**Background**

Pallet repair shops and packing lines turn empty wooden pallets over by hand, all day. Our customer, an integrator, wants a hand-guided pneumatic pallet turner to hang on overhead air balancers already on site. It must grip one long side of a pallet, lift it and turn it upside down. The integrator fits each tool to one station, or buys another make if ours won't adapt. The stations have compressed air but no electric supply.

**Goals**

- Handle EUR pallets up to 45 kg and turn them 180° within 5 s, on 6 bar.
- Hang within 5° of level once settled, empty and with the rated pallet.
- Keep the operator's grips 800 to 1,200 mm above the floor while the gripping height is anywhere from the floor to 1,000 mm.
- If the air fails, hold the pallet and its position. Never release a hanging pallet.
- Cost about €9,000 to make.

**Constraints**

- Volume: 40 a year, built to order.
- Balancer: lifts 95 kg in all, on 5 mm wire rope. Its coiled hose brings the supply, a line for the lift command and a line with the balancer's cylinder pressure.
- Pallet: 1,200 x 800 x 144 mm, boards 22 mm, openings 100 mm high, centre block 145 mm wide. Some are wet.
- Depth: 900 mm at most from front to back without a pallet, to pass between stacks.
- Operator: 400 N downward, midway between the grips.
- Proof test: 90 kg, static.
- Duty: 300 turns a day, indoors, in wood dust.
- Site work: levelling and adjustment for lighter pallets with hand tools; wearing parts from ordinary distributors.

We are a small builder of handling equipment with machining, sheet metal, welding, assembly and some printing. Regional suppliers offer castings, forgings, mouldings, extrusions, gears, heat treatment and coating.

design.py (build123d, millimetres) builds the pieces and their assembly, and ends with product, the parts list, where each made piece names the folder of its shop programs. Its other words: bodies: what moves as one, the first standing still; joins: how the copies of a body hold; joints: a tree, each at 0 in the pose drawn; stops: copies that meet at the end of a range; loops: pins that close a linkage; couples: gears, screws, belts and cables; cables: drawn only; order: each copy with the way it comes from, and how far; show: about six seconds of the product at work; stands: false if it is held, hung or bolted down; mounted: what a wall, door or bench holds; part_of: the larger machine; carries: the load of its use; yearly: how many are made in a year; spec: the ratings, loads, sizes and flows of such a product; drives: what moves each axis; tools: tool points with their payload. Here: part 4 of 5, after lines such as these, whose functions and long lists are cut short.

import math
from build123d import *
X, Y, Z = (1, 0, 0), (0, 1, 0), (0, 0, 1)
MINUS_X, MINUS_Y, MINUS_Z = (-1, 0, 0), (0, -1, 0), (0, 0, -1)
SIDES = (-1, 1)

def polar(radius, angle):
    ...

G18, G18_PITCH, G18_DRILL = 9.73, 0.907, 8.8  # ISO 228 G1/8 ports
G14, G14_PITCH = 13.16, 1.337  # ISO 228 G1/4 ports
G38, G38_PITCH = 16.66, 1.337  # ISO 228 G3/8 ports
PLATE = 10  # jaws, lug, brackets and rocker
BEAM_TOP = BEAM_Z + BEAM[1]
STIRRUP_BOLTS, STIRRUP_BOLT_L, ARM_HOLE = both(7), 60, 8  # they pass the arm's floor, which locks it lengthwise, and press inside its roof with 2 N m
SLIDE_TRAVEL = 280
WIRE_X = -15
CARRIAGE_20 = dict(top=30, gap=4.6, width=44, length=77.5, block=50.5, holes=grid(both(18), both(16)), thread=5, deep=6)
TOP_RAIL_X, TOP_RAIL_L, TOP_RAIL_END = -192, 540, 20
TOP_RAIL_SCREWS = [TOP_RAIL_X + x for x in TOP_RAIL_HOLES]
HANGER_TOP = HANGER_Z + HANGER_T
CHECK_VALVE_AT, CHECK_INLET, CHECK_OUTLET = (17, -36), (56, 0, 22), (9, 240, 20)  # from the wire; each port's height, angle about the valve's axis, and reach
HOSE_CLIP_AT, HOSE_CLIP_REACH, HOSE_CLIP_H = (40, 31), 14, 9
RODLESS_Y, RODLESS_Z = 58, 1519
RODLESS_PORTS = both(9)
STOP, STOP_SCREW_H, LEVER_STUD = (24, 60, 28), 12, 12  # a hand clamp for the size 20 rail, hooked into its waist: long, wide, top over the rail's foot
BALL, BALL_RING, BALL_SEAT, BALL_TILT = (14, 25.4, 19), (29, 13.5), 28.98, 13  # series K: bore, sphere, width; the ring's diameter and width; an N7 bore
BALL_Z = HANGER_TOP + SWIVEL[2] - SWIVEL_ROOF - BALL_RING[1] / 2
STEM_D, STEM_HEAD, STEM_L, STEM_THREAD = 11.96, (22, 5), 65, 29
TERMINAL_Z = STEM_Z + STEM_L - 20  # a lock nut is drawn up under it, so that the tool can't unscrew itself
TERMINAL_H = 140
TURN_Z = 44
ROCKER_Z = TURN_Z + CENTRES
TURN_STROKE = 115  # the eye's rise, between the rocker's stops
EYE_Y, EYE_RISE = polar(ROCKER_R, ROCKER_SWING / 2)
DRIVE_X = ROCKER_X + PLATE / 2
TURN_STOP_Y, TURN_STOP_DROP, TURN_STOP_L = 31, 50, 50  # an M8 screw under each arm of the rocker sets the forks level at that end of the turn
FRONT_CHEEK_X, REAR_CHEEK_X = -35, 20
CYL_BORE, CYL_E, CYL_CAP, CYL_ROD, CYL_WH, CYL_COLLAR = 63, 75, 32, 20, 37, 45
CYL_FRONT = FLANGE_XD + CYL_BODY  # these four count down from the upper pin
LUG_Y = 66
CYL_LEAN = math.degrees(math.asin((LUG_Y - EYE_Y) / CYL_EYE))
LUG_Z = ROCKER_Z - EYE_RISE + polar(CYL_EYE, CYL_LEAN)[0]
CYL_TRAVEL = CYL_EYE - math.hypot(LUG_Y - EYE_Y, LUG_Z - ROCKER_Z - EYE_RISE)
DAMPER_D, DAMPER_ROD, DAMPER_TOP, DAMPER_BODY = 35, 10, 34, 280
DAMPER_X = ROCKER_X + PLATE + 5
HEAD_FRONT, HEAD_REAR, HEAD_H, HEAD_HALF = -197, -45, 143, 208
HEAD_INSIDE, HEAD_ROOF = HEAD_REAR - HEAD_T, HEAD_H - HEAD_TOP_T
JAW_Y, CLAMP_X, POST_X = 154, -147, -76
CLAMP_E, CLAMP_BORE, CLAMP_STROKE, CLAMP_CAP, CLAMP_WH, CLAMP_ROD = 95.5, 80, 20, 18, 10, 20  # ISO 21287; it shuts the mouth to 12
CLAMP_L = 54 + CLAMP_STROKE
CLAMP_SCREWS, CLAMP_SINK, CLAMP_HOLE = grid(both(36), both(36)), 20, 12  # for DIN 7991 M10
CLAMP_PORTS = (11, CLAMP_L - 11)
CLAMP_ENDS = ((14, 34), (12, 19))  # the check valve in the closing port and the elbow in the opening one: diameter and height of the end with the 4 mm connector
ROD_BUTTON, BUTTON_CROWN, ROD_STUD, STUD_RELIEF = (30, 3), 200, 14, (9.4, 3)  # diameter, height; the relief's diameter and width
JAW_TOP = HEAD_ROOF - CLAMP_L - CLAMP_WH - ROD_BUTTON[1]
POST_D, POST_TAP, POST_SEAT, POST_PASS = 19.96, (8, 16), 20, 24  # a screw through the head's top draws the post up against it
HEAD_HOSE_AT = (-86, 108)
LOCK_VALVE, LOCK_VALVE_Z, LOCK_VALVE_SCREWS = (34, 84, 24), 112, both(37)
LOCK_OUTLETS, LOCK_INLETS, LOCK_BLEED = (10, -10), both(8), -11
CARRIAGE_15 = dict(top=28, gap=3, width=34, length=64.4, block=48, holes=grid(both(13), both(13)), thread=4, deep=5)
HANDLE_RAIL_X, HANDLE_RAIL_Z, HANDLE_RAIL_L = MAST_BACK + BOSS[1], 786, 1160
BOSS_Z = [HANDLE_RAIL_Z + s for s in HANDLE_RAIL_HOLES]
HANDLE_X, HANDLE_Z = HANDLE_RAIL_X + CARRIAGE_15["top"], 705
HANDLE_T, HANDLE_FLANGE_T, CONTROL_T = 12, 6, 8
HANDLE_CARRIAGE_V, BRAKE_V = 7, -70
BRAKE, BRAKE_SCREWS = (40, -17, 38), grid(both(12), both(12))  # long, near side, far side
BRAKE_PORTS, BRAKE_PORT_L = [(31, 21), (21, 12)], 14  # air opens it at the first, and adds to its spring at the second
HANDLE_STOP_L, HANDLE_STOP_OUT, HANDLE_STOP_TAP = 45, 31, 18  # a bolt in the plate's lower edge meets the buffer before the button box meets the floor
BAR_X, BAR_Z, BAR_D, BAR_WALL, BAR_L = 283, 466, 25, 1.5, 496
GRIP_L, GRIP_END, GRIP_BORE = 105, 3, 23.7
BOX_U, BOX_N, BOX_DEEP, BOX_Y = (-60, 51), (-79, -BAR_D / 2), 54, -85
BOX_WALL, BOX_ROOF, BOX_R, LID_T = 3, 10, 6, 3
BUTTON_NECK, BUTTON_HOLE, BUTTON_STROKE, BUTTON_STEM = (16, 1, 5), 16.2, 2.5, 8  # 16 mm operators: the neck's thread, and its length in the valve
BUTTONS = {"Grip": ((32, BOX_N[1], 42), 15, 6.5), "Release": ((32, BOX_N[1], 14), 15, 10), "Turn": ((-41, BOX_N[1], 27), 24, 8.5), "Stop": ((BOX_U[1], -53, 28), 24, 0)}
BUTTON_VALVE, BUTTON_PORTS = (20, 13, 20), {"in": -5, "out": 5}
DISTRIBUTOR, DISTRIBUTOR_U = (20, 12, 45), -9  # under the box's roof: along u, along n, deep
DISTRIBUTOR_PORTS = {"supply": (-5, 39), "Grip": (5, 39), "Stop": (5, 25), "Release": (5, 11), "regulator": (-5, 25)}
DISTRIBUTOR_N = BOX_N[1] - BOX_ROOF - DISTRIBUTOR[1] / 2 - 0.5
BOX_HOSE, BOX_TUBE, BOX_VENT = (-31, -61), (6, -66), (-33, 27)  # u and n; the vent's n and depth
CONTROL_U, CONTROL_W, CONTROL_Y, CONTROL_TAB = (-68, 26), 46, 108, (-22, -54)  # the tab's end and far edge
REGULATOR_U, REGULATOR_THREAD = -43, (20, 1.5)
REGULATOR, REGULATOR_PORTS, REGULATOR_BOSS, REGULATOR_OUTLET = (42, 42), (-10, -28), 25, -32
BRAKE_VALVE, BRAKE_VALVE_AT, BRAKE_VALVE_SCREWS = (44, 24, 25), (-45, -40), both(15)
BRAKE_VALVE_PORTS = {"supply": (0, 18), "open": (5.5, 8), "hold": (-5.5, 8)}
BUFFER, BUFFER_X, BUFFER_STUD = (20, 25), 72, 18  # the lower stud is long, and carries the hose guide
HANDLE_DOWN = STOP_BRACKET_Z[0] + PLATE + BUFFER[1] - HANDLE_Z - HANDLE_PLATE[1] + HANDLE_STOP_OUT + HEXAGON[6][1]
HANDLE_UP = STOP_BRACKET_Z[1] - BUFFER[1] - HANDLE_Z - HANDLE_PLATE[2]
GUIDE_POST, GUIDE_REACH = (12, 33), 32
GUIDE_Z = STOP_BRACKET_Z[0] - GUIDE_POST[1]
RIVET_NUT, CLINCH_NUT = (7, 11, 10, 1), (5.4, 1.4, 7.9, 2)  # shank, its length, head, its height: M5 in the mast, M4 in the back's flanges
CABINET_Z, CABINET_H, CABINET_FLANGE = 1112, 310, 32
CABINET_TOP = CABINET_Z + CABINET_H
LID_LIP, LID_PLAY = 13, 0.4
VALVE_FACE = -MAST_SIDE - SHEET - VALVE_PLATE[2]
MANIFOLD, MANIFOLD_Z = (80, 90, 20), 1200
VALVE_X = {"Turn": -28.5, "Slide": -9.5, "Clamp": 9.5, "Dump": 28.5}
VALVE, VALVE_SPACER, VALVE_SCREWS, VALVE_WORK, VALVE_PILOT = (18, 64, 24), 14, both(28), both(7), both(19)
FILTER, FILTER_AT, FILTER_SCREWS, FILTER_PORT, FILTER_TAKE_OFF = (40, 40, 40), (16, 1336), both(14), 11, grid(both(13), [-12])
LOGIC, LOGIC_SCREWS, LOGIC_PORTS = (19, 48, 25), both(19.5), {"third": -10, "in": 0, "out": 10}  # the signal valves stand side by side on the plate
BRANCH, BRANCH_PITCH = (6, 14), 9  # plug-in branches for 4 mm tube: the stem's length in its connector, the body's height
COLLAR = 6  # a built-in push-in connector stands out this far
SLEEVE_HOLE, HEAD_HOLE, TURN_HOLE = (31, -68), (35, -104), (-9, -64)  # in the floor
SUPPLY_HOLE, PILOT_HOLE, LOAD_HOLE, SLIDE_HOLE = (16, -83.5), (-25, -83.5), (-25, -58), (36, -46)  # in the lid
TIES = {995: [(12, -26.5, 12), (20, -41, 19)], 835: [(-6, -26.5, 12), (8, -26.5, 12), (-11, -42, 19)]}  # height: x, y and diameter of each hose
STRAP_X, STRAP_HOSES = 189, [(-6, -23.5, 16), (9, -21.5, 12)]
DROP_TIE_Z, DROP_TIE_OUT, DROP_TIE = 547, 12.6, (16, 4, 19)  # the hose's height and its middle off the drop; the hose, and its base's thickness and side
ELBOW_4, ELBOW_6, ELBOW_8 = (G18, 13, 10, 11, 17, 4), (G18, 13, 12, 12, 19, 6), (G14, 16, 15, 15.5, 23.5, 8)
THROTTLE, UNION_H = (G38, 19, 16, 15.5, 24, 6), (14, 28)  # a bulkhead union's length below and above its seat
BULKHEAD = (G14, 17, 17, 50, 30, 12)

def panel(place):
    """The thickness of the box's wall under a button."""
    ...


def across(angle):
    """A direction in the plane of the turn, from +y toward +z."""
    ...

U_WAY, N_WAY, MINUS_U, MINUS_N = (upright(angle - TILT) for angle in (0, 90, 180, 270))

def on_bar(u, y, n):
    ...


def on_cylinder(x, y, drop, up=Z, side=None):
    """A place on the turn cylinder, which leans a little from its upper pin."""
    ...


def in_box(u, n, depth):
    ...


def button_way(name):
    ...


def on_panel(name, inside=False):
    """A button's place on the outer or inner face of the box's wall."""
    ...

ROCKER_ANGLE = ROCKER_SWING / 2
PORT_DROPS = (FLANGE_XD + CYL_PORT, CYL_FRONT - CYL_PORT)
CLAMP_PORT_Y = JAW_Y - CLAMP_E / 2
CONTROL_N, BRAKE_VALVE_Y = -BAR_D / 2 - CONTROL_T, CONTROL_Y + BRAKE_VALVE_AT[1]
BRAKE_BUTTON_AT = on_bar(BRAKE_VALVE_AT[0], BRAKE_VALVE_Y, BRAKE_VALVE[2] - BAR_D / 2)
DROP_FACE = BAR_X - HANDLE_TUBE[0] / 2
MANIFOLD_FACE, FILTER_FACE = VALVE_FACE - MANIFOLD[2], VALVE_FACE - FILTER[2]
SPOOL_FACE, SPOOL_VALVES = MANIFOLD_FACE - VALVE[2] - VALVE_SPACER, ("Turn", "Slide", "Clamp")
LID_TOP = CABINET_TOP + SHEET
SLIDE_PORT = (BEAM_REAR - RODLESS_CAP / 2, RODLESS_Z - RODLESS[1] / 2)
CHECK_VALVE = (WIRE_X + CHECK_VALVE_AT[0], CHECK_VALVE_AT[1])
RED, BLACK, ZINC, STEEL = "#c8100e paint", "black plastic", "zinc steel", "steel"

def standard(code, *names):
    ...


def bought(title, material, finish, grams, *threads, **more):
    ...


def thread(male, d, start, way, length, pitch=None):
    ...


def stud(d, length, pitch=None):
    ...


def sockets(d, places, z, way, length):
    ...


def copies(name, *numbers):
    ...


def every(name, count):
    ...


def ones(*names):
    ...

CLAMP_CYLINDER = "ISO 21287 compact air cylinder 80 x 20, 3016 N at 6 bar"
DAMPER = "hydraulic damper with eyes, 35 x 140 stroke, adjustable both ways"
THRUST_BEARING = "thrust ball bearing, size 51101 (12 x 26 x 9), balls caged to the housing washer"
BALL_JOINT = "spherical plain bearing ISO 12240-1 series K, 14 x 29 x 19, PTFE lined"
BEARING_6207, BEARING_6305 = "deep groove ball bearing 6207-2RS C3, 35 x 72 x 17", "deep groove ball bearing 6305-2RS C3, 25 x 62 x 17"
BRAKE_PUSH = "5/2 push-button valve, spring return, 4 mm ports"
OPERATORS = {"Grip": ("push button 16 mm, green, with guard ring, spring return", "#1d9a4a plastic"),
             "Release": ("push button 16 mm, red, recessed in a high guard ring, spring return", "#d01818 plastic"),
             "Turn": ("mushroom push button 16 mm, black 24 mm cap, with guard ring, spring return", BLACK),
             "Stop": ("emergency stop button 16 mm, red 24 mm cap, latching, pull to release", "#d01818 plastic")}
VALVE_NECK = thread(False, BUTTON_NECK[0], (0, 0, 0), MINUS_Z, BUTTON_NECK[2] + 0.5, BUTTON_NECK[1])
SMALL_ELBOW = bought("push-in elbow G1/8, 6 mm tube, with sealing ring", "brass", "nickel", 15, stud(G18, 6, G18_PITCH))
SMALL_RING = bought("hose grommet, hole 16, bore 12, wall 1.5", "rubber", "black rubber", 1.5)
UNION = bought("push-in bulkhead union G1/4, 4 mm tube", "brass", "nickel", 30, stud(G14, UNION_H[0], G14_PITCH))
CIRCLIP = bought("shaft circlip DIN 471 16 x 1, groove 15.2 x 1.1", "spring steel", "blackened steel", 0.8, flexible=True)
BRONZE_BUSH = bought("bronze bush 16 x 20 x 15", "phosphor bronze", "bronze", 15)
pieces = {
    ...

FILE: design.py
    "Lug pin circlip": CIRCLIP, "Clevis pin circlip": CIRCLIP,
    "Lug bush": BRONZE_BUSH, "Eye bush": BRONZE_BUSH,
    "Lug collar": bought("shaft collar 16 x 28 x 12, with set screw", "steel", ZINC, 39),
    "Damper body": bought(DAMPER, "stainless steel", "stainless steel", 560),
    "Damper rod": bought(DAMPER, "steel", "chrome", 160),
    "Damper screw": bought("ISO 7379 socket screw with a 10 x 10 shoulder and M8 thread", "steel", ZINC, 20, stud(8, 13)),
    "Clamp cylinder body": bought(CLAMP_CYLINDER, "aluminium", "aluminium", 975, *sockets(10, CLAMP_SCREWS, 0, Z, 20),
                                  *[thread(False, G18, (CLAMP_E / 2, 0, z), MINUS_X, 7.5, G18_PITCH) for z in CLAMP_PORTS]),
    "Clamp cylinder rod": bought(CLAMP_CYLINDER, "steel", "chrome", 315, *sockets(12, [(0, 0)], CLAMP_L + CLAMP_WH, MINUS_Z, 20)),
    "Clamp cylinder screw": bought("DIN 7991 countersunk socket screw M10 x 20, head 20", "steel", ZINC, 15, thread(True, 10, (0, 0, -20), Z, 15)),
    "Front bearing inner ring": bought(BEARING_6207, "steel", STEEL, 90),
    "Front bearing outer ring": bought(BEARING_6207, "steel", STEEL, 200),
    "Rear bearing inner ring": bought(BEARING_6305, "steel", STEEL, 70),
    "Rear bearing outer ring": bought(BEARING_6305, "steel", STEEL, 160),
    "Thrust shaft washer": bought(THRUST_BEARING, "steel", STEEL, 8),
    "Thrust housing washer": bought(THRUST_BEARING, "steel", STEEL, 14),
    "Swivel ring": bought(BALL_JOINT, "steel", STEEL, 20),
    "Swivel ball": bought(BALL_JOINT, "steel", STEEL, 36),
    "Swivel bush": bought("flanged composite bush 12 x 14 x 17, flange 20", "steel", STEEL, 6),
    "Rocker bush": bought("flanged composite bush 20 x 23 x 11.5, flange 30", "steel", STEEL, 12),
    "Rocker dowel": bought("slotted spring pin ISO 8752, 6 x 20", "spring steel", "blackened steel", 2.7),
    "Post bush": bought("wrapped composite bush 20 x 23 x 20", "steel", STEEL, 15),
    "Guide post": bought("precision shaft 20 x 137, hardened and ground, tapped M8 in one end", "hardened shaft steel", STEEL, 329,
                         *sockets(POST_TAP[0], [(0, 0)], HEAD_ROOF, MINUS_Z, POST_TAP[1])),
    "Key": bought("parallel key DIN6885 A 10 x 8 x 32, steel C45", "steel", STEEL, 19),
    "Wire terminal": bought("swaged terminal for 5 mm wire rope, M12 socket", "stainless steel", "stainless steel", 190, *sockets(12, [(0, 0)], 0, Z, 22)),
    "Terminal boot": bought("rubber boot for a 16 mm wire terminal", "rubber", "black rubber", 26),
    "Arm plug": bought("ribbed tube plug 40 x 30", "LDPE", "#c8100e plastic", 6),
    "Stop pad": bought("self-adhesive rubber buffer strip 40 x 9 x 8, 60 Shore A", "rubber", "black rubber", 3.5),
    "Stop lever": bought("clamping lever with ball end, M6 x 12", "zinc", BLACK, 24, stud(6, LEVER_STUD)),
    "Lower buffer": bought("conical rubber buffer 20 x 25, M6 x 18 stud", "rubber", "black rubber", 13, stud(6, BUFFER_STUD)),
    "Upper buffer": bought("conical rubber buffer 20 x 25, M6 x 10 stud", "rubber", "black rubber", 11.5, stud(6, PLATE)),
    "Grip": bought("rubber handlebar grip for a 25 mm bar, 105 long", "rubber", "black rubber", 60),
    "Non-return valve": bought("non-return valve with swivelling push-in ports for 12 mm hose, M8 stud", "brass", "nickel", 95, stud(8, 9)),
    "Mast nut": bought("blind rivet nut M5, flat head, hole 7, grip 0.5 to 3", "steel", ZINC, 1.8, thread(False, 5, (0, 0, RIVET_NUT[3]), MINUS_Z, RIVET_NUT[1] + RIVET_NUT[3])),
    "Flange nut": bought("self-clinching nut M4, hole 5.4", "steel", ZINC, 0.7, thread(False, 4, (0, 0, CLINCH_NUT[3]), MINUS_Z, CLINCH_NUT[1] + CLINCH_NUT[3])),
    "Hose clip": bought("P-clip for a 15 mm hose, 12 wide", "steel", "black rubber", 6),
    "Jaw check valve": bought("pilot-operated check valve G1/8, 6 mm tube, 4 mm pilot port, with manual bleed", "brass", "nickel", 45, stud(G18, 6, G18_PITCH)),
    "Clamp elbow": bought("push-in elbow G1/8, 6 mm tube, with a second outlet for 4 mm tube, with sealing ring", "brass", "nickel", 18, stud(G18, 6, G18_PITCH)),
    "Filter outlet elbow": SMALL_ELBOW,
    "Regulator elbow": bought("push-in elbow G1/8, 4 mm tube, with sealing ring", "brass", "nickel", 13, stud(G18, 6, G18_PITCH)),
    "Filter inlet elbow": bought("push-in elbow G1/4, 8 mm tube, with sealing ring", "brass", "nickel", 22, stud(G14, 7, G14_PITCH)),
    "Slide elbow": bought("push-in elbow G1/8, 6 mm tube, with one-way flow control, meter-out", "brass", "nickel", 22, stud(G18, 6, G18_PITCH)),
    "Turn elbow": bought("push-in elbow G3/8, 6 mm tube, with one-way flow control, meter-out", "brass", "nickel", 55, stud(G38, 8, G38_PITCH)),
    "Supply elbow": bought("push-in bulkhead elbow G1/4, 12 mm hose to 8 mm tube", "brass", "nickel", 60, stud(G14, 14, G14_PITCH)),
    "Pilot union": UNION, "Load union": UNION,
    "Bulkhead nut": bought("lock nut G1/4", "brass", "nickel", 4, thread(False, G14, (0, 0, 0), Z, 4, G14_PITCH)),
    "Clamp branch": bought("plug-in Y branch, 4 mm stem, two 4 mm outlets", "PBT-GF30", BLACK, 4),
    "Load branch": bought("plug-in branch, 4 mm stem, three 4 mm outlets", "PBT-GF30", BLACK, 6),
    "Distributor": bought("push-in distributor block, five 4 mm ports", "aluminium", "aluminium", 30, *sockets(4, [(0, 0)], 0, Z, 9)),
    "Clamp lock valve": bought("twin pilot-operated check valve with manual bleed, two 6 mm outlets a side", "aluminium", "aluminium", 170),
    "Turn valve": bought("5/3 sub-base valve, centre exhausted, double air pilot, on a twin pilot check spacer, 6 mm ports, with gaskets", "aluminium", "aluminium", 125),
    "Slide valve": bought("5/2 sub-base valve, double air pilot, on a twin pilot check spacer, 6 mm ports, with gaskets", "aluminium", "aluminium", 120),
    "Clamp valve": bought("5/2 sub-base valve, double air pilot, on a spacer with two 4 mm taps, 6 mm ports, with gaskets", "aluminium", "aluminium", 110),
    "Dump valve": bought("3/2 sub-base supply and exhaust valve, air pilot, spring return to exhaust, 6 mm inlet, with gasket", "aluminium", "aluminium", 75),
    "Turn flip-flop": bought("pneumatic flip-flop valve, passes each pulse to the other of two outlets, 4 mm ports", "aluminium", "aluminium", 50),
    "Pressure switch": bought("pneumatic pressure switch with 3/2 output, normally open or shut, adjustable 0.5 to 7 bar, 4 mm ports", "aluminium", "aluminium", 50),
    "Filter regulator": bought("filter regulator size 40, 5 micron, 0.5 to 8 bar", "PA6-GF30", BLACK, 180,
                               thread(False, G14, (0, FILTER_PORT, FILTER[2]), MINUS_Z, 9, G14_PITCH), thread(False, G18, (0, -FILTER_PORT, FILTER[2]), MINUS_Z, 9, G18_PITCH)),
    "Brake valve": bought(BRAKE_PUSH, "aluminium", "aluminium", 68),
    "Brake button": bought(BRAKE_PUSH, "PA6", BLACK, 1),
    "Lift regulator": bought("precision pressure regulator G1/8, 0.1 to 7 bar, M20 x 1.5 neck", "zinc", BLACK, 150,
                             thread(True, REGULATOR_THREAD[0], (0, 0, 0), Z, CONTROL_T + 2, REGULATOR_THREAD[1]),
                             *[thread(False, G18, (0, -REGULATOR_BOSS, z), Y, 7, G18_PITCH) for z in REGULATOR_PORTS]),
    "Regulator knob": bought("fluted regulator knob 38, for an 8 mm splined spindle", "PA6", BLACK, 22),
    "Regulator silencer": bought("sintered silencer G1/8, 22 long", "brass", "brass", 12, stud(G18, 6, G18_PITCH)),
    "Exhaust silencer": bought("flat sintered silencer G1/8", "brass", "brass", 6, stud(G18, 6, G18_PITCH)),
    "Box vent": bought("flat sintered silencer M5", "brass", "brass", 1.5, stud(5, 4)),
    "Gallery plug": bought("taper screw plug R1/8", "brass", "brass", 3, stud(G18, 6, G18_PITCH)),
    "Button valve": bought("3/2 panel valve for a 16 mm operator, normally shut, with exhaust, 4 mm ports", "aluminium", "aluminium", 16, VALVE_NECK),
    "Stop valve": bought("3/2 panel valve for a 16 mm operator, normally open, with exhaust, 4 mm ports", "aluminium", "aluminium", 16, VALVE_NECK),
    **{f"{name} bezel": bought(title, "aluminium", "aluminium", 8, stud(BUTTON_NECK[0], panel(BUTTONS[name][0]) + BUTTON_NECK[2], BUTTON_NECK[1])) for name, (title, _) in OPERATORS.items()},
    **{f"{name} button": bought(title, "PA6", colour, 2.5) for name, (title, colour) in OPERATORS.items()},
    "Cabinet grommet": SMALL_RING, "Guide grommet": SMALL_RING,
    "Head grommet": bought("hose grommet, hole 16, bore 12, wall 8", "rubber", "black rubber", 2),
    "Box grommet": bought("hose grommet, hole 25, bore 19, wall 3", "rubber", "black rubber", 3),
    "Tube grommet": bought("hose grommet, hole 8, bore 4.5, wall 3", "rubber", "black rubber", 0.5),
    "Sleeve grommet": bought("hose grommet, hole 25, bore 19, wall 1.5", "rubber", "black rubber", 2.5),
    **{name: bought("cable tie 4.8 x 300", "PA6", BLACK, 1.6, flexible=True) for name in ("Upper tie", "Lower tie", "Handle tie")},
    "Drop tie": bought("cable tie 4.8 x 120 on a self-adhesive base 19 x 19", "PA6", BLACK, 2),

    **standard("ISO4762 M3x30", "Dump valve screw", "Signal valve screw"),
    **standard("ISO4762 M3x45", "Valve screw"),
    **standard("ISO4762 M4x16", "Handle rail screw"),
    **standard("ISO4762 M4x25", "Manifold screw"),
    **standard("ISO4762 M4x30", "Lock valve screw", "Brake valve screw"),
    **standard("ISO4762 M4x35", "Bar cap screw"),
    **standard("ISO4762 M4x45", "Filter screw"),
    **standard("ISO4762 M5x8", "Drive screw"),
    **standard("ISO4762 M5x12", "Bracket screw", "Clip screw"),
    **standard("ISO4762 M5x16", "Top rail screw"),
    **standard("ISO4762 M5x20", "Striker screw"),
    **standard("ISO4762 M5x55", "Hanger screw"),
    **standard("ISO4762 M6x16", "Handle screw"),
    **standard("ISO4762 M8x20", "Swivel flange screw", "Hub screw"),
    **standard("ISO4762 M12x25", "Hub end screw"),
    **standard("ISO10642 M4x16", "Handle plate screw"),
    **standard("ISO10642 M5x20", "Keeper screw"),
    **standard("ISO10642 M6x16", "Slide cylinder screw"),
    **standard("ISO10642 M6x25", "Slider screw"),
    **standard("ISO10642 M8x20", "Shaft cap screw", "Post screw"),
    **standard("ISO10642 M8x25", "Rocker screw"),
    **standard("ISO7380 M4x6", "Cabinet cover screw"),
    **standard("ISO7380 M4x10", "Guard screw", "Box lid screw", "Distributor screw"),
    **standard("ISO7380 M5x16", "Bearing cover screw", "Cabinet screw"),
    **standard("ISO7380 M6x10", "Hose guide screw"),
    **standard("ISO7380 M8x16", "Rocker pin screw"),
    **standard(f"ISO4017 M6x{HANDLE_STOP_L}", "Handle stop bolt"),
    **standard(f"ISO4017 M6x{STIRRUP_BOLT_L}", "Stirrup bolt"),
    **standard("ISO4026 M5x5", "Sleeve screw"),
    **standard(f"ISO4026 M8x{TURN_STOP_L}", "Turn stop screw"),
    **standard("ISO4035 M6", "Stirrup nut", "Handle stop nut"),
    **standard("ISO4035 M8", "Turn stop nut"),
    **standard("ISO4035 M12", "Terminal nut"),
    **standard("ISO4035 M16x1.5", "Rod nut"),
}
pieces["Swivel stem"]["threads"] = [thread(True, 12, (0, 0, STEM_L), MINUS_Z, STEM_THREAD)]
pieces["Rod button"]["threads"] = [thread(True, 12, (0, 0, ROD_BUTTON[1] + ROD_STUD), MINUS_Z, ROD_STUD - STUD_RELIEF[1])]

FRAME_WELDMENT = (ones("Mast", "Mast cap", "Arm", "Front cheek", "Rear cheek", "Cylinder lug")
                  + every("Gusset", 2) + every("Stop bracket", 2) + every("Rail boss", len(BOSS_Z)))
SLIDE_UNIT = ones("Slide cylinder barrel", "Slide cylinder front cap", "Slide cylinder rear cap")
TURN_UNIT = ones("Turn cylinder barrel", "Turn cylinder rear cap", "Turn cylinder front cap") + every("Turn cylinder bolt", 8)
# each button's axis, its fixed part, and a place on it
PUSHES = {**{name: (button_way(name), f"{name} bezel-1", in_box(*BUTTONS[name][0])) for name in BUTTONS}, "Brake": (N_WAY, "Brake valve-1", BRAKE_BUTTON_AT)}


def counted(counts):
    return [copy for name, count in counts.items() for copy in every(name, count)]


def of_jaw(k, name, count=1):
    return copies(name, *range(count * (k - 1) + 1, count * k + 1))


def jaw_body(k):
    counts = {"Jaw": 1, "Jaw slider": 1, "Clamp cylinder rod": 1, "Rod button": 1, "Rod keeper": 1, "Keeper screw": 2, "Post bush": 2, "Slider screw": 4}
    return [copy for name, count in counts.items() for copy in of_jaw(k, name, count)]


bodies = {
    "wire": ones("Wire terminal", "Terminal boot", "Terminal nut", "Swivel stem", "Thrust shaft washer"),
    "ball": ones("Swivel ball", "Swivel bush", "Thrust housing washer"),
    "carriage": ones("Swivel housing", "Swivel ring", "Hanger plate", "Striker", "Top carriage", "Drive bracket", "Slide cylinder piston", "Non-return valve", "Hose clip", "Clip screw")
    + counted({"Hanger screw": 4, "Striker screw": 2, "Bracket screw": 2, "Drive screw": 2}),
    "frame": FRAME_WELDMENT + SLIDE_UNIT
    + ones("Arm plug", "Beam", "Nut strip", "Cylinder shim", "Lower buffer", "Upper buffer", "Front end plate", "Rear end plate", "Top rail", "Slide stop", "Stop pad", "Stop lever",
           "Front bearing outer ring", "Rear bearing outer ring", "Bearing cover", "Rocker pin", "Rocker pin screw", "Gear guard", "Damper screw",
           "Handle rail", "Guide pillar", "Hose guide", "Hose guide screw", "Guide grommet",
           "Cabinet back", "Cabinet floor", "Cabinet lid", "Cabinet cover", "Valve plate", "Manifold", "Filter inlet elbow", "Filter outlet elbow", "Turn valve", "Slide valve",
           "Clamp valve", "Dump valve", "Clamp branch", "Turn flip-flop", "Filter regulator", "Supply elbow", "Pilot union", "Load union", "Load branch",
           "Sleeve grommet", "Upper tie", "Lower tie")
    + counted({"Stirrup": 2, "Stirrup bolt": 4, "Stirrup nut": 4, "Top rail screw": len(TOP_RAIL_SCREWS), "Slide cylinder screw": 8, "Slide elbow": 2,
               "Stop block": 2, "Turn stop screw": 2, "Turn stop nut": 2, "Bearing cover screw": 4, "Guard screw": 2, "Lug bush": 1, "Handle rail screw": len(BOSS_Z),
               "Mast nut": 3, "Flange nut": 6, "Cabinet cover screw": 6, "Cabinet screw": 3, "Manifold screw": 4, "Exhaust silencer": 4, "Gallery plug": 2, "Valve screw": 6,
               "Dump valve screw": 2, "Filter screw": 2, "Pressure switch": 3, "Signal valve screw": 8, "Bulkhead nut": 3, "Cabinet grommet": 3}),
    "head": ones("Head wall", "Head top", "Pinion shaft", "Key", "Front bearing inner ring", "Rear bearing inner ring", "Shaft cap", "Shaft cap screw",
                 "Hub", "Hub washer", "Hub end screw", "Clamp lock valve", "Head grommet")
    + counted({"Head side": 2, "Head web": 2, "Fork rib": 4, "Fork": 2, "Post pad": 2, "Hub screw": 6, "Guide post": 2, "Post screw": 2, "Clamp cylinder body": 2,
               "Clamp cylinder screw": 8, "Jaw check valve": 2, "Clamp elbow": 2, "Lock valve screw": 2}),
    "left jaw": jaw_body(1),
    "right jaw": jaw_body(2),
    "rocker": ones("Rocker", "Rocker gear", "Rocker dowel") + counted({"Rocker screw": 2, "Rocker bush": 2, "Eye bush": 1}) + ["Damper screw-2"],
    "cylinder": TURN_UNIT + ones("Swivel flange", "Lug pin", "Lug pin circlip") + counted({"Swivel flange screw": 4, "Turn elbow": 2, "Lug collar": 2}),
    "turn rod": ones("Turn cylinder rod", "Rod nut", "Rod clevis", "Clevis pin", "Clevis pin circlip"),
    "damper": ones("Damper body"),
    "damper rod": ones("Damper rod"),
    "handle": ones("Handle carriage", "Rail brake", "Handle plate", "Handle stop bolt", "Handle stop nut", "Handle flange", "Handle arm", "Handle drop", "Bar sleeve", "Handlebar",
                   "Button box", "Box lid", "Box grommet", "Tube grommet", "Box vent", "Distributor", "Distributor screw", "Stop valve", *[f"{name} bezel" for name in BUTTONS],
                   "Control bracket", "Lift regulator", "Regulator knob", "Regulator elbow", "Regulator silencer", "Brake valve", "Handle tie", "Drop tie")
    + counted({"Handle plate screw": 8, "Handle screw": 4, "Sleeve screw": 2, "Grip": 2, "Bar cap": 2, "Bar cap screw": 4, "Box lid screw": 4, "Button valve": 3, "Brake valve screw": 2}),
    **{f"{name.lower()} button": ones(f"{name} button") for name in PUSHES},
}


def joined(kind, piece, others):
    return [[other, piece, kind] for other in others]


joins = (
    # MAG fillet welds; the cabinet is TIG welded, and the nut strip only tacked at its two ends
    # the swivel's stem and the screws in the turn drive, head, hanger and rails go in with threadlocker, which isn't listed
    joined("weld", "Mast-1", FRAME_WELDMENT[1:]) + joined("weld", "Arm-1", every("Gusset", 2)) + joined("weld", "Rear cheek-1", every("Stop block", 2))
    + joined("weld", "Beam-1", ones("Nut strip", "Front end plate", "Rear end plate") + every("Stirrup", 2))
    + joined("weld", "Head wall-1", ["Head top-1"] + every("Head side", 2) + every("Head web", 2) + every("Fork", 2))
    + joined("weld", "Head top-1", every("Head side", 2) + every("Head web", 2) + every("Post pad", 2))
    + [[f"Fork-{k}", f"Head {plate}-{k}", "weld"] for plate in ("side", "web") for k in (1, 2)]
    + [[rib, f"{piece}-{k}", "weld"] for k in (1, 2) for rib, plate in zip(of_jaw(k, "Fork rib", 2), ("Head web", "Head side")) for piece in (plate, "Fork")]
    + joined("weld", "Handle arm-1", ones("Handle flange", "Handle drop")) + joined("weld", "Handle drop-1", ["Bar sleeve-1"])
    + joined("weld", "Cabinet back-1", ones("Cabinet floor", "Cabinet lid"))
    + joined("press", "Pinion shaft-1", ones("Front bearing inner ring", "Rear bearing inner ring"))
    + joined("press", "Swivel housing-1", ["Swivel ring-1"]) + joined("press", "Swivel ball-1", ["Swivel bush-1"])
    + joined("press", "Rocker gear-1", every("Rocker bush", 2) + ["Rocker dowel-1"])
    + joined("press", "Cylinder lug-1", ones("Lug bush")) + joined("press", "Rocker-1", ones("Eye bush", "Rocker dowel"))
    + joined("press", "Jaw slider-1", copies("Post bush", 1, 2)) + joined("press", "Jaw slider-2", copies("Post bush", 3, 4))
    + joined("press", "Arm-1", ["Arm plug-1"]) + joined("press", "Handlebar-1", every("Grip", 2)) + joined("press", "Wire terminal-1", ["Terminal boot-1"])
    + joined("press", "Lift regulator-1", ["Regulator knob-1"]) + joined("press", "Clamp valve-1", ["Clamp branch-1"]) + joined("press", "Load union-1", ["Load branch-1"])
    + joined("glue", "Slide stop-1", ["Stop pad-1"]) + joined("glue", "Handle drop-1", ["Drop tie-1"])
    + joined("crimp", "Mast-1", every("Mast nut", 3)) + joined("crimp", "Cabinet back-1", every("Flange nut", 6))
    + joined("snap", "Lug pin-1", ["Lug pin circlip-1"]) + joined("snap", "Clevis pin-1", ["Clevis pin circlip-1"])
    + joined("clamp", "Handlebar-1", every("Bar cap", 2)) + joined("clamp", "Top rail-1", ["Slide stop-1"])
    + joined("tie", "Mast-1", ones("Upper tie", "Lower tie")) + joined("tie", "Handle arm-1", ["Handle tie-1"])
)

joints = [
    # the balancer that lifts the wire is a product of its own, so the wire stands still; the coiled hose limits the yaw to about a turn each way
    {"name": "yaw", "type": "hinge", "on": "wire", "moves": "ball", "at": (WIRE_X, 0, BALL_Z), "axis": Z, "holds_by": "hand"},
    {"name": "hang", "type": "ball", "on": "ball", "moves": "carriage", "at": (WIRE_X, 0, BALL_Z), "axis": Z, "range": [-BALL_TILT, BALL_TILT], "holds_by": "load"},
    {"name": "slide", "type": "slide", "on": "carriage", "moves": "frame", "at": (WIRE_X, 0, BEAM_TOP), "axis": X, "range": [0, SLIDE_TRAVEL]},
    {"name": "turn", "type": "hinge", "on": "frame", "moves": "head", "at": (FRONT_CHEEK_X, 0, TURN_Z), "axis": X, "range": [0, 180]},
    *[{"name": f"{name} clamp", "type": "slide", "on": "head", "moves": f"{name} jaw", "at": (POST_X, side * JAW_Y, JAW_TOP), "axis": MINUS_Z, "range": [0, CLAMP_STROKE]}
      for name, side in zip(("left", "right"), SIDES)],
    {"name": "handle", "type": "slide", "on": "frame", "moves": "handle", "at": (HANDLE_X, 0, HANDLE_Z), "axis": Z, "range": [HANDLE_DOWN, HANDLE_UP],
     "holds_by": ones("Rail brake", "Handle rail")},
    *[{"name": f"{name.lower()} button", "type": "slide", "on": "handle", "moves": f"{name.lower()} button", "at": place, "axis": [-v for v in way],
       "range": [0, BUTTON_STROKE], "holds_by": "hand"} for name, (way, _, place) in PUSHES.items()],
    # the rocker's stop screws bound these: the rocker swings 90 degrees, cylinder and damper 3.5
    {"name": "rocker", "type": "hinge", "on": "frame", "moves": "rocker", "at": (DRIVE_X, 0, ROCKER_Z), "axis": X},
    {"name": "cylinder swing", "type": "hinge", "on": "frame", "moves": "cylinder", "at": (DRIVE_X, -LUG_Y, LUG_Z), "axis": X},
    {"name": "cylinder stroke", "type": "slide", "on": "cylinder", "moves": "turn rod", "at": tuple(on_cylinder(0, 0, CYL_FRONT).position), "axis": across(90 + CYL_LEAN),
     "range": [0, CYL_TRAVEL]},
    {"name": "damper swing", "type": "hinge", "on": "frame", "moves": "damper", "at": (DAMPER_X, EYE_Y, LUG_Z), "axis": X},
    {"name": "damper stroke", "type": "slide", "on": "damper", "moves": "damper rod", "at": (DAMPER_X, EYE_Y, LUG_Z - DAMPER_TOP - DAMPER_BODY), "axis": MINUS_Z, "range": [0, TURN_STROKE]},
]

stops = [
    {"joint": "slide", "at": 0, "between": ones("Slide cylinder piston", "Slide cylinder rear cap")},
    # the stop is clamped for the rated pallet; for lighter ones it is moved back along the rail, and it counts as part of the frame
    {"joint": "slide", "at": SLIDE_TRAVEL, "between": ones("Striker", "Stop pad")},
    {"joint": "handle", "at": HANDLE_DOWN, "between": ones("Handle stop bolt", "Lower buffer")},
    {"joint": "handle", "at": HANDLE_UP, "between": ones("Handle plate", "Upper buffer")},
    *[{"joint": f"{name} clamp", "at": end, "between": [f"Clamp cylinder rod-{k}", f"Clamp cylinder body-{k}"]} for k, name in ((1, "left"), (2, "right")) for end in (0, CLAMP_STROKE)],
    *[{"joint": "cylinder stroke", "at": end, "between": ["Rocker-1", f"Turn stop screw-{k}"]} for k, end in ((1, 0), (2, CYL_TRAVEL))],
    *[{"joint": f"{name.lower()} button", "at": end, "between": [f"{name} button-1", fixed]} for name, (_, fixed, _) in PUSHES.items() for end in (0, BUTTON_STROKE)],
]


def put(what, way, travel, **more):
    return {"put": [what] if isinstance(what, str) else what, "from": list(way), "travel": travel, **more}


def first(what):
    return {"put": [what] if isinstance(what, str) else what}


def group(name, *steps):
    return {"group": name, "steps": list(steps)}


def pair(name, ways, travel):
    """Two copies that come from opposite sides."""
    return [put(f"{name}-{k}", way, travel) for k, way in enumerate(ways, 1)]


def jaw_steps(k, inward):
    lower_bush, upper_bush = of_jaw(k, "Post bush", 2)
    return [
        group(f"jaw {k}", first(f"Jaw slider-{k}"), put(lower_bush, MINUS_Z, 25), put(upper_bush, Z, 25), put(f"Jaw-{k}", MINUS_Z, 20), put(of_jaw(k, "Slider screw", 4), MINUS_Z, 30)),
        put(f"@jaw {k}", MINUS_X, 160),
        put(f"Guide post-{k}", MINUS_Z, 140), put(f"Post screw-{k}", Z, 25),
        group(f"clamp {k}", first([f"Clamp cylinder body-{k}", f"Clamp cylinder rod-{k}"]), put(f"Rod keeper-{k}", MINUS_Z, 12), put(f"Rod button-{k}", MINUS_Z, 20)),
        put(f"@clamp {k}", MINUS_X, 110),
        put(of_jaw(k, "Clamp cylinder screw", 4), Z, 30), put(of_jaw(k, "Keeper screw", 2), MINUS_Z, 45), put([f"Jaw check valve-{k}", f"Clamp elbow-{k}"], inward, 10),
    ]


order = [
    # the frame is welded and straightened; then its seats are bored in line and its bosses faced and tapped, and it is coated, before anything is fitted
    first("Mast-1"), put("Mast cap-1", Z, 10), put("Arm-1", MINUS_X, 20), *pair("Gusset", (MINUS_Y, Y), 30),
    put("Front cheek-1", MINUS_X, 20), put("Rear cheek-1", X, 20), put(every("Stop block", 2), MINUS_Z, 20),
    put("Cylinder lug-1", MINUS_Y, 100), put(every("Stop bracket", 2) + every("Rail boss", len(BOSS_Z)), X, 20),

    group("beam", first("Beam-1"), put("Nut strip-1", X, TOP_RAIL_L + 20), put("Front end plate-1", MINUS_X, 20), put("Rear end plate-1", X, 20), put(every("Stirrup", 2), MINUS_Z, 20)),
    put("@beam", MINUS_X, 450), put("Arm plug-1", MINUS_X, 20),
    *[step for k in (1, 2, 3, 4) for step in (group(f"stirrup bolt {k}", first(f"Stirrup bolt-{k}"), put(f"Stirrup nut-{k}", Z, STIRRUP_BOLT_L)),
                                              put(f"@stirrup bolt {k}", MINUS_Z, STIRRUP_BOLT_L))],
    group("top rail", first(ones("Top rail", "Top carriage")), put("Slide stop-1", MINUS_X, 120), put("Stop pad-1", X, 10), put("Stop lever-1", MINUS_Y, 15)),
    put("@top rail", Z, 50), put(copies("Top rail screw", 1, 2, 3, 4, 5, 6, 7, 9), Z, 30),
    put("Top rail screw-8", Z, 30, aside={"Top carriage-1": [-CARRIAGE_20["length"], 0, 0]}),
    put(SLIDE_UNIT + ["Slide cylinder piston-1"], Y, 70), put("Cylinder shim-1", Z, 60),
    put(copies("Slide cylinder screw", 1, 2, 3, 4), MINUS_X, 20), put(copies("Slide cylinder screw", 5, 6, 7, 8), X, 20), put(every("Slide elbow", 2), MINUS_Z, 10),
    group("hanger", first("Hanger plate-1"), put("Striker-1", MINUS_Z, 10), put(every("Striker screw", 2), Z, 25)), put("@hanger", Z, 30),
    group("swivel", first("Swivel housing-1"), put(ones("Swivel ring", "Swivel ball"), MINUS_Z, 40), put("Swivel bush-1", MINUS_Z, 36),
          put(ones("Thrust shaft washer", "Thrust housing washer"), MINUS_Z, 20), put("Swivel stem-1", MINUS_Z, 70),
          put("Terminal nut-1", Z, 30), put("Wire terminal-1", Z, 25), put("Terminal boot-1", Z, 110)),
    put("@swivel", Z, 20), put(every("Hanger screw", 4), Z, 60), put(every("Drive screw", 2), Z, 15), put("Drive bracket-1", Z, 10), put(every("Bracket screw", 2), Z, 15),
    put("Hose clip-1", Z, 10), put("Clip screw-1", Z, 15), put("Non-return valve-1", Z, 12),

    # both outer rings slide in by hand; the teeth are meshed with the key up and the rocker on its near stop,
    # and a long screw through the shaft cap then draws the rear inner ring on, so that no fitting force passes the balls
    put(ones("Rear bearing inner ring", "Rear bearing outer ring"), MINUS_X, 80),
    group("rocker", first("Rocker gear-1"), put("Rocker-1", X, 20), put("Rocker dowel-1", X, 25), put(every("Rocker screw", 2), X, 30),
          *pair("Rocker bush", (MINUS_X, X), 15), put("Eye bush-1", X, 20)),
    put("@rocker", across(180 + ROCKER_ANGLE), 200), put("Rocker pin-1", X, 80),
    *pair("Turn stop nut", (MINUS_Y, Y), 25), put(every("Turn stop screw", 2), MINUS_Z, 55),
    group("shaft", first("Pinion shaft-1"), put(ones("Front bearing inner ring", "Front bearing outer ring"), MINUS_X, 70), put("Key-1", Z, 10)),
    put("@shaft", MINUS_X, 80), put("Shaft cap-1", X, 10), put("Shaft cap screw-1", X, 25),
    put("Bearing cover-1", MINUS_X, 55), put(every("Bearing cover screw", 4) + ["Rocker pin screw-1"], MINUS_X, 20),
    put("Gear guard-1", MINUS_Z, 160), *pair("Guard screw", (MINUS_Y, Y), 12),

    put("Lug bush-1", X, 20),
    group("turn cylinder", first(TURN_UNIT + ["Turn cylinder rod-1"]), put("Swivel flange-1", across(90 + CYL_LEAN), 10), put(every("Swivel flange screw", 4), across(90 + CYL_LEAN), 25),
          put("Rod nut-1", across(270 + CYL_LEAN), 35), put("Rod clevis-1", across(270 + CYL_LEAN), 30), put(every("Turn elbow", 2), across(180 + CYL_LEAN), 10)),
    put("@turn cylinder", MINUS_Y, 60), put(every("Lug collar", 2), Z, 40), put("Lug pin-1", X, 80), put("Lug pin circlip-1", MINUS_X, 6), put("Clevis pin-1", X, 40), put("Clevis pin circlip-1", MINUS_X, 6),
    put(ones("Damper body", "Damper rod"), Y, 50), put(every("Damper screw", 2), X, 25),

    group("head", first("Head wall-1"), put("Head top-1", Z, 20), put(every("Head side", 2), X, 20), put(every("Head web", 2), MINUS_X, 20),
          put(every("Fork rib", 4), MINUS_X, 40), put(every("Fork", 2), MINUS_Z, 20), put(every("Post pad", 2), MINUS_X, 20),
          put("Hub-1", MINUS_X, 25), put(every("Hub screw", 6), MINUS_X, 25), put("Head grommet-1", MINUS_X, 15),
          put("Clamp lock valve-1", MINUS_X, 20), put(every("Lock valve screw", 2), MINUS_X, 35), *jaw_steps(1, Y), *jaw_steps(2, MINUS_Y)),
    put("@head", MINUS_X, 60), put("Hub washer-1", MINUS_X, 10), put("Hub end screw-1", MINUS_X, 30),

    put(ones("Handle rail", "Handle carriage"), X, 60), put(copies("Handle rail screw", *range(1, 9), *range(10, len(BOSS_Z) + 1)), X, 30),
    put("Handle rail screw-9", X, 30, aside={"Handle carriage-1": [0, 0, CARRIAGE_15["length"]]}),
    put("Rail brake-1", X, 20), put("Lower buffer-1", Z, 20), put("Upper buffer-1", MINUS_Z, 20),
    put("Guide pillar-1", MINUS_Z, 12), put("Hose guide-1", MINUS_Z, 10), put("Hose guide screw-1", MINUS_Z, 12), put("Guide grommet-1", MINUS_Z, 10),
    put("Handle plate-1", X, 10), put(every("Handle plate screw", 8), X, 20),
    group("handle stop", first("Handle stop bolt-1"), put("Handle stop nut-1", Z, 20)), put("@handle stop", MINUS_Z, 20),
    group("handle", first("Handle arm-1"), put("Handle flange-1", MINUS_X, 20), put("Handle drop-1", MINUS_Z, 40), put("Bar sleeve-1", MINUS_Z, 20),
          put("Handlebar-1", Y, 300), put(every("Sleeve screw", 2), MINUS_Z, 10), put("Drop tie-1", MINUS_X, 10)),
    put("@handle", X, 20), put(every("Handle screw", 4), X, 20),
    group("button box", first("Button box-1"), put(ones("Box grommet", "Tube grommet"), Y, 10), put("Box vent-1", MINUS_U, 8),
          put("Distributor-1", MINUS_Y, BOX_DEEP), put("Distributor screw-1", Y, 12),
          *[step for name, valve in (("Release", "Button valve-2"), ("Stop", "Stop valve-1"), ("Grip", "Button valve-1"), ("Turn", "Button valve-3"))
            for step in (put(valve, MINUS_Y, BOX_DEEP), put(ones(f"{name} bezel", f"{name} button"), button_way(name), 20))],
          put("Box lid-1", MINUS_Y, 10), put(every("Box lid screw", 4), MINUS_Y, 12)),
    group("lift control", first("Control bracket-1"), put("Lift regulator-1", MINUS_N, 25), put("Regulator knob-1", N_WAY, 15),
          put(ones("Regulator elbow", "Regulator silencer"), MINUS_Y, 10), put(ones("Brake valve", "Brake button"), N_WAY, 10), put(every("Brake valve screw", 2), N_WAY, 35)),
    put("@button box", MINUS_N, 30), put("@lift control", MINUS_N, 50), put(every("Bar cap", 2), N_WAY, 30), put(every("Bar cap screw", 4), N_WAY, 40),
    *pair("Grip", (MINUS_Y, Y), GRIP_L + 5),

    group("cabinet", first("Cabinet back-1"), put(copies("Flange nut", 1, 2, 3), X, 5), put(copies("Flange nut", 4, 5, 6), MINUS_X, 5),
          put("Cabinet floor-1", MINUS_Z, 10), put("Cabinet lid-1", Z, 20),
          put(["Sleeve grommet-1"] + every("Cabinet grommet", 3), MINUS_Z, 10)),
    group("valves", first("Manifold-1"), put(copies("Exhaust silencer", 1, 2) + ["Gallery plug-1"], MINUS_X, 10), put(copies("Exhaust silencer", 3, 4) + ["Gallery plug-2"], X, 10),
          put([f"{name} valve-1" for name in VALVE_X], MINUS_Y, 10), put(every("Valve screw", 6) + every("Dump valve screw", 2), MINUS_Y, 50), put("Clamp branch-1", MINUS_Z, 10),
          put("Valve plate-1", Y, 10), put(every("Manifold screw", 4), MINUS_Y, 30),
          put(ones("Filter regulator", "Turn flip-flop") + every("Pressure switch", 3), MINUS_Y, 10), put(every("Filter screw", 2) + every("Signal valve screw", 8), MINUS_Y, 50),
          put(ones("Filter inlet elbow", "Filter outlet elbow"), MINUS_Y, 10)),
    put(every("Mast nut", 3), MINUS_Y, 14), put("@cabinet", MINUS_Y, 20), put("@valves", MINUS_Y, 110), put(every("Cabinet screw", 3), MINUS_Y, 15),
    put(ones("Supply elbow", "Pilot union", "Load union"), Z, 20), put(every("Bulkhead nut", 3), MINUS_Z, 16), put("Load branch-1", MINUS_Z, 10),
    {"put": ["Cabinet cover-1"], "path": [[0, 0, -LID_LIP - 1], [0, -110, 0]]},
    put(copies("Cabinet cover screw", 1, 2, 3), MINUS_X, 10), put(copies("Cabinet cover screw", 4, 5, 6), X, 10),
    {"put": ones("Upper tie", "Lower tie", "Handle tie"), "in_place": "tied"},
]


def hose(d, finish, **stretches):
    """A hose through the points on each body in turn. Where a fitting, grommet or tie sets its direction, that follows the point's coordinates."""
    stations = [(body, Vector(place[:3]), place[3:]) for body, places in stretches.items() for place in places]
    through = []
    for k, (body, here, given) in enumerate(stations):
        if given:
            way = Vector(given[0])
        else:
            before, after = here - stations[k - 1][1], stations[k + 1][1] - here
            way = before.normalized() * after.length + after.normalized() * before.length
        through.append([body, [round(v, 1) for v in here], [round(v, 3) for v in way.normalized()]])
    return {"d": d, "finish": finish, "through": through}


def check_port(port, sense):
    z, angle, reach = port
    x, y = polar(reach, angle)
    return (CHECK_VALVE[0] + x, CHECK_VALVE[1] + y, HANGER_TOP + z, (sense * x, sense * y, 0))


def valve_port(name, v, way=MINUS_Y):
    return (VALVE_X[name], (SPOOL_FACE if name in SPOOL_VALVES else MANIFOLD_FACE - VALVE[2]) - COLLAR, MANIFOLD_Z + v, way)


def signal_port(place, port, way=MINUS_Y):
    return (place[0], VALVE_FACE - LOGIC[2] - COLLAR, place[1] + LOGIC_PORTS[port], way)


def branch_port(x, y, z, step):
    """An outlet of a branch that hangs from that place, so many pitches from its middle."""
    return (x + step * BRANCH_PITCH, y, z - BRANCH[1] - COLLAR, MINUS_Z)


def filter_port(k):
    return (FILTER_AT[0] + FILTER_TAKE_OFF[k][0], FILTER_FACE - COLLAR, FILTER_AT[1] + FILTER_TAKE_OFF[k][1], MINUS_Y)


def lock_inlet(k):
    return (HEAD_INSIDE - LOCK_VALVE[2] - COLLAR, LOCK_INLETS[k], LOCK_VALVE_Z, X)


def lock_outlet(side, k):
    return (HEAD_INSIDE - LOCK_VALVE[2] / 2, side * (LOCK_VALVE[1] / 2 + COLLAR), LOCK_VALVE_Z + LOCK_OUTLETS[k], (0, side, 0))


def clamp_port(side, k):
    return (CLAMP_X + ELBOW_6[4], side * (CLAMP_PORT_Y - ELBOW_6[3]), HEAD_ROOF - CLAMP_PORTS[k], MINUS_X)


def pilot_port(side, k, sense):
    """The 4 mm connector on the end of a clamp cylinder's fitting."""
    return (CLAMP_X, side * (CLAMP_PORT_Y - CLAMP_ENDS[k][1] - COLLAR), HEAD_ROOF - CLAMP_PORTS[k], (0, sense * side, 0))


def button_port(name, port, way):
    return (*(on_panel(name, inside=True) * Pos(BUTTON_PORTS[port], 0, -BUTTON_VALVE[2] - COLLAR)).position, way)


def distributor_port(name, way=MINUS_N):
    u, depth = DISTRIBUTOR_PORTS[name]
    return (*in_box(DISTRIBUTOR_U + u, DISTRIBUTOR_N - DISTRIBUTOR[1] / 2 - COLLAR, BOX_WALL + depth), way)


def brake_valve_port(name):
    y, high = BRAKE_VALVE_PORTS[name]
    return (*on_bar(BRAKE_VALVE_AT[0] - BRAKE_VALVE[0] / 2 - COLLAR, BRAKE_VALVE_Y + y, high - BAR_D / 2), MINUS_U)


def brake_port(k):
    return (HANDLE_RAIL_X + BRAKE_PORTS[k][1], BRAKE_PORTS[k][0], HANDLE_Z + BRAKE_V - BRAKE[0] / 2 - BRAKE_PORT_L, Z)


def turn_port(k):
    return (*on_cylinder(0, -CYL_E / 2 - THROTTLE[3], PORT_DROPS[k] - THROTTLE[4]).position, across(270 + CYL_LEAN))


def in_sleeve(hole, z, way, radius=0, angle=0):
    """Where a tube lies in the mouth of a sleeve that passes the cabinet's floor or lid."""
    return (hole[0] + polar(radius, angle)[0], hole[1] + polar(radius, angle)[1], z, way)


def in_box_sleeve(way, radius=0, angle=0):
    du, dn = polar(radius, angle)
    return (*in_box(BOX_HOSE[0] + du, BOX_HOSE[1] + dn, BOX_WALL + 3), way)


def in_handle_sleeve(k, way=MINUS_Z):
    """Seven of its eight tubes lie round the first."""
    return in_sleeve(SLEEVE_HOLE, OVER_FLOOR, way, 4.8 * bool(k), 360 * k / 7)


def at_tie(z, k):
    return (*TIES[z][k][:2], z, MINUS_Z)


def at_strap(k, along, way):
    return (STRAP_X + along, STRAP_HOSES[k][0], HANDLE_Z + STRAP_HOSES[k][1], way)


UPPER_TIE, LOWER_TIE = TIES
OVER_FLOOR, UNDER_FLOOR, UNDER_LID, OVER_LID = CABINET_Z + 6, CABINET_Z - 6, CABINET_TOP - 6, CABINET_TOP + 6
CLIP_Y, CLIP_Z = HOSE_CLIP_AT[1] + HOSE_CLIP_REACH, HANGER_TOP + HOSE_CLIP_H
SLEEVING, TUBE, SIGNAL, CLEAR_TUBE, COIL = "black plastic", "#1f58b5 plastic", "black plastic", "#d9d9d2 plastic", "#d8121c plastic"

# Supply and circuit. The tool has no electrics: its one rail is compressed air, 6 to 7 bar
#   supply     coiled hose, non-return valve, supply loop, bulkhead elbow, filter regulator, dump valve, gallery 1 of the manifold;
#              two 4 mm take-offs ahead of the dump valve feed the handle; galleries 3 and 5 vent through the silencers
#   stop       the stop button's valve keeps the dump valve open. Latched in, or with its tube broken, it vents gallery 1 and so all three drives:
#              check valves then hold turn, slide and jaws where they are, and the bleed on each jaw's own valve frees it by hand
#   load       a line comes back from the balancer's own cylinder, whose pressure is the wire's force, to three pressure switches:
#              Line passes over 35 kg (the line is whole), Set-down under 55 kg (the tool alone), Load over 60 kg (a pallet hangs)
#   clamps     green button, pilot 14 of the clamp valve, lock valve, a check valve in the closing port of each 80 bore cylinder: 3 kN each, 2.4 kN on the board after the friction of the guides
#   release    red button, Set-down switch, Line switch, pilot 12 of the clamp valve: a hanging pallet, or a broken load line, blocks it
#   turn       the black button is fed from the line that shuts the jaws, so it is dead while they are open. It passes through the flip-flop to one pilot
#              of the 5/3 valve: the head turns only while it is held, stops on the check valves when it is let go, and goes back at the next press.
#              Meter-out flow controls, 63 bore cylinder, rocker, 2:1 gear: 48 N m at the ends of the turn, 68 to 76 at its middle, 4 s
#   slide      out when the jaws are shut and the Load switch passes, home only when the jaws are opened; meter-out flow controls set its speed
#   lift       lift regulator, 4 mm pilot line, bulkhead union, up the coiled hose to the balancer; it switches nothing in the tool
#   handle     brake valve, two 4 mm lines, rail brake: pressed, air opens it; let go, air adds to its spring, which alone holds the handle without air
# Corrugated sleeves, twin tubes and the tubes inside them are drawn as one smooth round
cables = [
    # the balancer's wire rope
    hose(5, STEEL, wire=[(WIRE_X, 0, TERMINAL_Z + TERMINAL_H, Z), (WIRE_X, 0, 1880, Z)]),
    # coiled supply hose, which carries the lift pilot line and the load line too
    hose(15, COIL, wire=[(-20, 62, 1870, (3, 0, -1)), (49, 8, 1837), (17, -56, 1803), (-55, -50, 1764), (-82, -2, 1725)], carriage=[(-60, 58, 1706), (10, 85, 1706),
         (72, 58, 1697), (94, 5, 1682), (64, -56, 1656), (5, -76, 1639), (-49, -49, 1638), (-68, 1, 1625), (-51, 36, 1597), (-23, 46, 1577),
         (WIRE_X + HOSE_CLIP_AT[0], CLIP_Y, CLIP_Z, X), (62, CLIP_Y, CLIP_Z, X)]),
    # on to the non-return valve
    hose(12, SLEEVING, carriage=[(62, CLIP_Y, CLIP_Z, X), (90, 36, 1568), (108, 9, 1576), (99, -25, 1591), (77, -37, 1602), (46, -37, 1611),
         check_port(CHECK_INLET, -1)]),
    # supply loop, 430 long: it stands out from the beam and unrolls over the slide's travel on 3.5 diameters or more
    hose(16, SLEEVING, carriage=[check_port(CHECK_OUTLET, 1), (-36, -92, 1564), (-68, -126, 1559), (-103, -155, 1542)], frame=[(-133, -168, 1509), (-144, -157, 1465),
         (-128, -123, 1432), (-95, -93, 1431), (-66, -81, 1445), (SUPPLY_HOLE[0] - BULKHEAD[4], SUPPLY_HOLE[1], LID_TOP + BULKHEAD[3], (4, 0, 1))]),
    # to the slide cylinder
    hose(12, SLEEVING, frame=[in_sleeve(SLIDE_HOLE, UNDER_LID, Z), in_sleeve(SLIDE_HOLE, OVER_LID, Z), (43, -46, 1453), (71, -48, 1474), (110, -49, 1474),
         (143, -33, 1455), (155, 2, 1441), (147, 35, 1445), (120, RODLESS_Y, 1469, (-10, 1, 9))]),
    # to the handle, with slack for its travel
    hose(19, SLEEVING, frame=[in_sleeve(SLEEVE_HOLE, OVER_FLOOR, MINUS_Z), in_sleeve(SLEEVE_HOLE, UNDER_FLOOR, MINUS_Z), (27, -59, 1061), at_tie(UPPER_TIE, 1),
         (2, -44, 901), at_tie(LOWER_TIE, 2), (-29, -56, 756), (-42, -142, 686)], handle=[(110, -260, 629), (183, -166, 606), (189, -70, 621),
         (188, -14, 674, (0, 1, 1))]),
    # its branch to the button box
    hose(16, SLEEVING, handle=[at_strap(0, 0, X), (227, -5, 668), (253, -2, 622), (DROP_FACE - DROP_TIE_OUT, 0, DROP_TIE_Z, MINUS_Z), (241, -12, 489),
         (228, -41, 445), (*in_box(*BOX_HOSE, -3), MINUS_Y), in_box_sleeve(MINUS_Y)]),
    # its branch to the lift regulator and the brake valve
    hose(12, SLEEVING, handle=[at_strap(1, 0, MINUS_X), (161, 14, 676), (144, 26, 655), (151, 47, 612), (171, 62, 571, (1, 2, -6)), (169, 81, 523), (174, 101, 481),
         (*on_bar(REGULATOR_U - REGULATOR_BOSS, CONTROL_Y, CONTROL_N + REGULATOR_OUTLET), U_WAY)]),
    # to the turn cylinder
    hose(12, SLEEVING, frame=[in_sleeve(TURN_HOLE, OVER_FLOOR, MINUS_Z), in_sleeve(TURN_HOLE, UNDER_FLOOR, MINUS_Z), (1, -43, 1050), at_tie(UPPER_TIE, 0),
         at_tie(LOWER_TIE, 0), (5, -32, 744), (20, -31, 680), (26, -68, 610, (0, -1, -1))]),
    # to the head, with slack for its half turn
    hose(12, SLEEVING, frame=[in_sleeve(HEAD_HOLE, OVER_FLOOR, MINUS_Z), in_sleeve(HEAD_HOLE, UNDER_FLOOR, MINUS_Z), (49, -89, 1025), (43, -62, 951), (19, -34, 881),
         at_tie(LOWER_TIE, 1), (17, -39, 745), (33, -47, 677), (42, -88, 594), (38, -119, 534), (27, -127, 429), (24, -129, 340), (29, -119, 265), (54, -78, 223),
         (86, -33, 202), (BUFFER_X + GUIDE_REACH, 0, GUIDE_Z, MINUS_Z)], head=[(107, -10, 90), (93, -67, 41), (48, -110, 69), (13, -104, 95),
         (HEAD_REAR + 3, *HEAD_HOSE_AT, MINUS_X), (HEAD_INSIDE - 6, *HEAD_HOSE_AT, MINUS_X)]),
    # lift pilot line and load line, into the supply loop
    hose(4, SIGNAL, frame=[(*PILOT_HOLE, LID_TOP + UNION_H[1], Z), (-40, PILOT_HOLE[1], 1465, (-5, 0, 1))]),
    hose(4, SIGNAL, frame=[(*LOAD_HOLE, LID_TOP + UNION_H[1], Z), (-33, -66, 1467), (-55, -80, 1454, (-5, -2, -4))]),
    # and out of it, into the coiled hose
    hose(4, SIGNAL, carriage=[(-21, -73, 1569, (3, 4, 2)), (-4, -58, 1583), (30, -49, 1594), (77, -32, 1594), (101, 19, 1575, (-2, 4, -1))]),
    hose(4, SIGNAL, carriage=[(-18, -76, 1565, (4, 4, 1)), (1, -62, 1574), (32, -52, 1581), (77, -37, 1575), (101, 19, 1571, (-2, 4, -1))]),
    # slide cylinder
    hose(6, SIGNAL, frame=[(120, RODLESS_Y - 3, 1469, (-5, -1, 6)), (SLIDE_PORT[0] + ELBOW_6[4], RODLESS_Y + RODLESS_PORTS[0], SLIDE_PORT[1] - ELBOW_6[3], MINUS_X)]),
    hose(6, SIGNAL, frame=[(120, RODLESS_Y + 3, 1469, (-5, 1, 6)), (SLIDE_PORT[0] + ELBOW_6[4], RODLESS_Y + RODLESS_PORTS[1], SLIDE_PORT[1] - ELBOW_6[3], MINUS_X)]),
    # turn cylinder
    hose(6, CLEAR_TUBE, frame=[(23, -68, 610, (0, -1, -1)), (11, -108, 562)], cylinder=[turn_port(0)]),
    hose(6, CLEAR_TUBE, frame=[(29, -68, 610, (0, -1, -1)), (29, -104, 552)], cylinder=[(20, -117, 480), (10, -118, 390), turn_port(1)]),
    # in the head: to the lock valve, and from it to both clamp cylinders
    hose(6, SIGNAL, head=[(HEAD_INSIDE - 6, HEAD_HOSE_AT[0] + 3, HEAD_HOSE_AT[1], MINUS_X), (-74, -81, 108), (-114, -39, 110), lock_inlet(0)]),
    hose(6, SIGNAL, head=[(HEAD_INSIDE - 6, HEAD_HOSE_AT[0] - 3, HEAD_HOSE_AT[1], MINUS_X), (-66, -89, 108), (-122, -35, 110), lock_inlet(1)]),
    hose(6, SIGNAL, head=[lock_outlet(-1, 0), (-112, -93, 126), clamp_port(-1, 0)]),
    hose(6, SIGNAL, head=[lock_outlet(-1, 1), (-66, -58, 101), clamp_port(-1, 1)]),
    hose(6, SIGNAL, head=[lock_outlet(1, 0), (-112, 93, 126), clamp_port(1, 0)]),
    hose(6, SIGNAL, head=[lock_outlet(1, 1), (-66, 58, 101), clamp_port(1, 1)]),
    # from each jaw's opening line to the pilot of its check valve
    hose(4, SIGNAL, head=[pilot_port(-1, 1, -1), (CLAMP_X, -40, 100, Z), pilot_port(-1, 0, 1)]),
    hose(4, SIGNAL, head=[pilot_port(1, 1, -1), (CLAMP_X, 40, 100, Z), pilot_port(1, 0, 1)]),
    # on the handle: the brake valve's supply, and its two lines to the rail brake
    hose(4, SIGNAL, handle=[brake_valve_port("supply"), (193, 63, 533), (171, 58, 571, (-1, -2, 5))]),
    hose(4, SIGNAL, handle=[brake_valve_port("open"), (192, 75, 517), (174, 70, 554, (0, -2, 5))]),
    hose(4, SIGNAL, handle=[brake_valve_port("hold"), (192, 66, 517), (174, 65, 554, (0, -2, 5))]),
    hose(4, SIGNAL, handle=[at_strap(1, -4, MINUS_X), (114, 18, 681), (72, 43, 662), (56, 73, 630), (54, 62, 578), brake_port(0)]),
    hose(4, SIGNAL, handle=[at_strap(1, -10, MINUS_X), (113, 21, 680), (71, 46, 661), (53, 72, 628), (47, 55, 575), brake_port(1)]),
    # in the button box: supply to the distributor, and from it to three valves and the lift regulator
    hose(4, TUBE, handle=[in_box_sleeve(MINUS_Y, 4.5, 120), (237, -115, 427), (240, -118, 427), (243, -121, 428), distributor_port("supply", N_WAY)]),
    hose(4, TUBE, handle=[distributor_port("Grip"), (253, -127, 416), (254, -127, 411), (268, -127, 401), (279, -127, 406), button_port("Grip", "in", N_WAY)]),
    hose(4, TUBE, handle=[distributor_port("Release"), (255, -100, 414), (256, -100, 412), (261, -100, 406), (275, -100, 404), button_port("Release", "in", N_WAY)]),
    hose(4, TUBE, handle=[distributor_port("Stop"), (262, -113, 413), (263, -113, 412), button_port("Stop", "in", U_WAY)]),
    hose(4, SIGNAL, handle=[distributor_port("regulator"), (247, -112, 427), (*in_box(*BOX_TUBE, BOX_WALL + 2), Y)]),
    hose(4, SIGNAL, handle=[(*in_box(*BOX_TUBE, BOX_WALL + 2), Y), (*in_box(*BOX_TUBE, -2), Y), (248, -59, 405), (218, -23, 409), (196, 3, 427), (183, 36, 460),
         (*on_bar(REGULATOR_U - ELBOW_4[4], CONTROL_Y - REGULATOR_BOSS - ELBOW_4[3], CONTROL_N + REGULATOR_PORTS[0]), U_WAY)]),
    # the turn button's own supply, and the four signals
    hose(4, SIGNAL, handle=[in_box_sleeve(MINUS_Y, 4.5, 240), (219, -102, 429), (218, -105, 431), button_port("Turn", "in", N_WAY)]),
    hose(4, SIGNAL, handle=[button_port("Turn", "out", MINUS_N), (224, -107, 430), (224, -106, 429), in_box_sleeve(Y, 4.5, 300)]),
    hose(4, SIGNAL, handle=[button_port("Grip", "out", MINUS_N), (287, -126, 400), in_box_sleeve(Y, 4.5, 60)]),
    hose(4, SIGNAL, handle=[button_port("Release", "out", MINUS_N), (257, -111, 397), (252, -112, 400), in_box_sleeve(Y, 4.5, 0)]),
    hose(4, SIGNAL, handle=[button_port("Stop", "out", MINUS_U), (246, -117, 433), (230, -109, 436), (224, -103, 434), in_box_sleeve(Y, 4.5, 180)]),
    # in the cabinet: supply
    hose(8, TUBE, frame=[(*SUPPLY_HOLE, CABINET_TOP - 12, MINUS_Z), (FILTER_AT[0], FILTER_FACE - ELBOW_8[3], FILTER_AT[1] + FILTER_PORT + ELBOW_8[4], MINUS_Z)]),
    hose(6, TUBE, frame=[(FILTER_AT[0], FILTER_FACE - ELBOW_6[3], FILTER_AT[1] - FILTER_PORT - ELBOW_6[4], MINUS_Z), (18, -108, 1244), (19, -108, 1236),
         valve_port("Dump", VALVE_WORK[1], Y)]),
    hose(4, TUBE, frame=[filter_port(0), (3, -100, 1304), (31, -101, 1208), (33, -86, 1175), in_handle_sleeve(0)]),
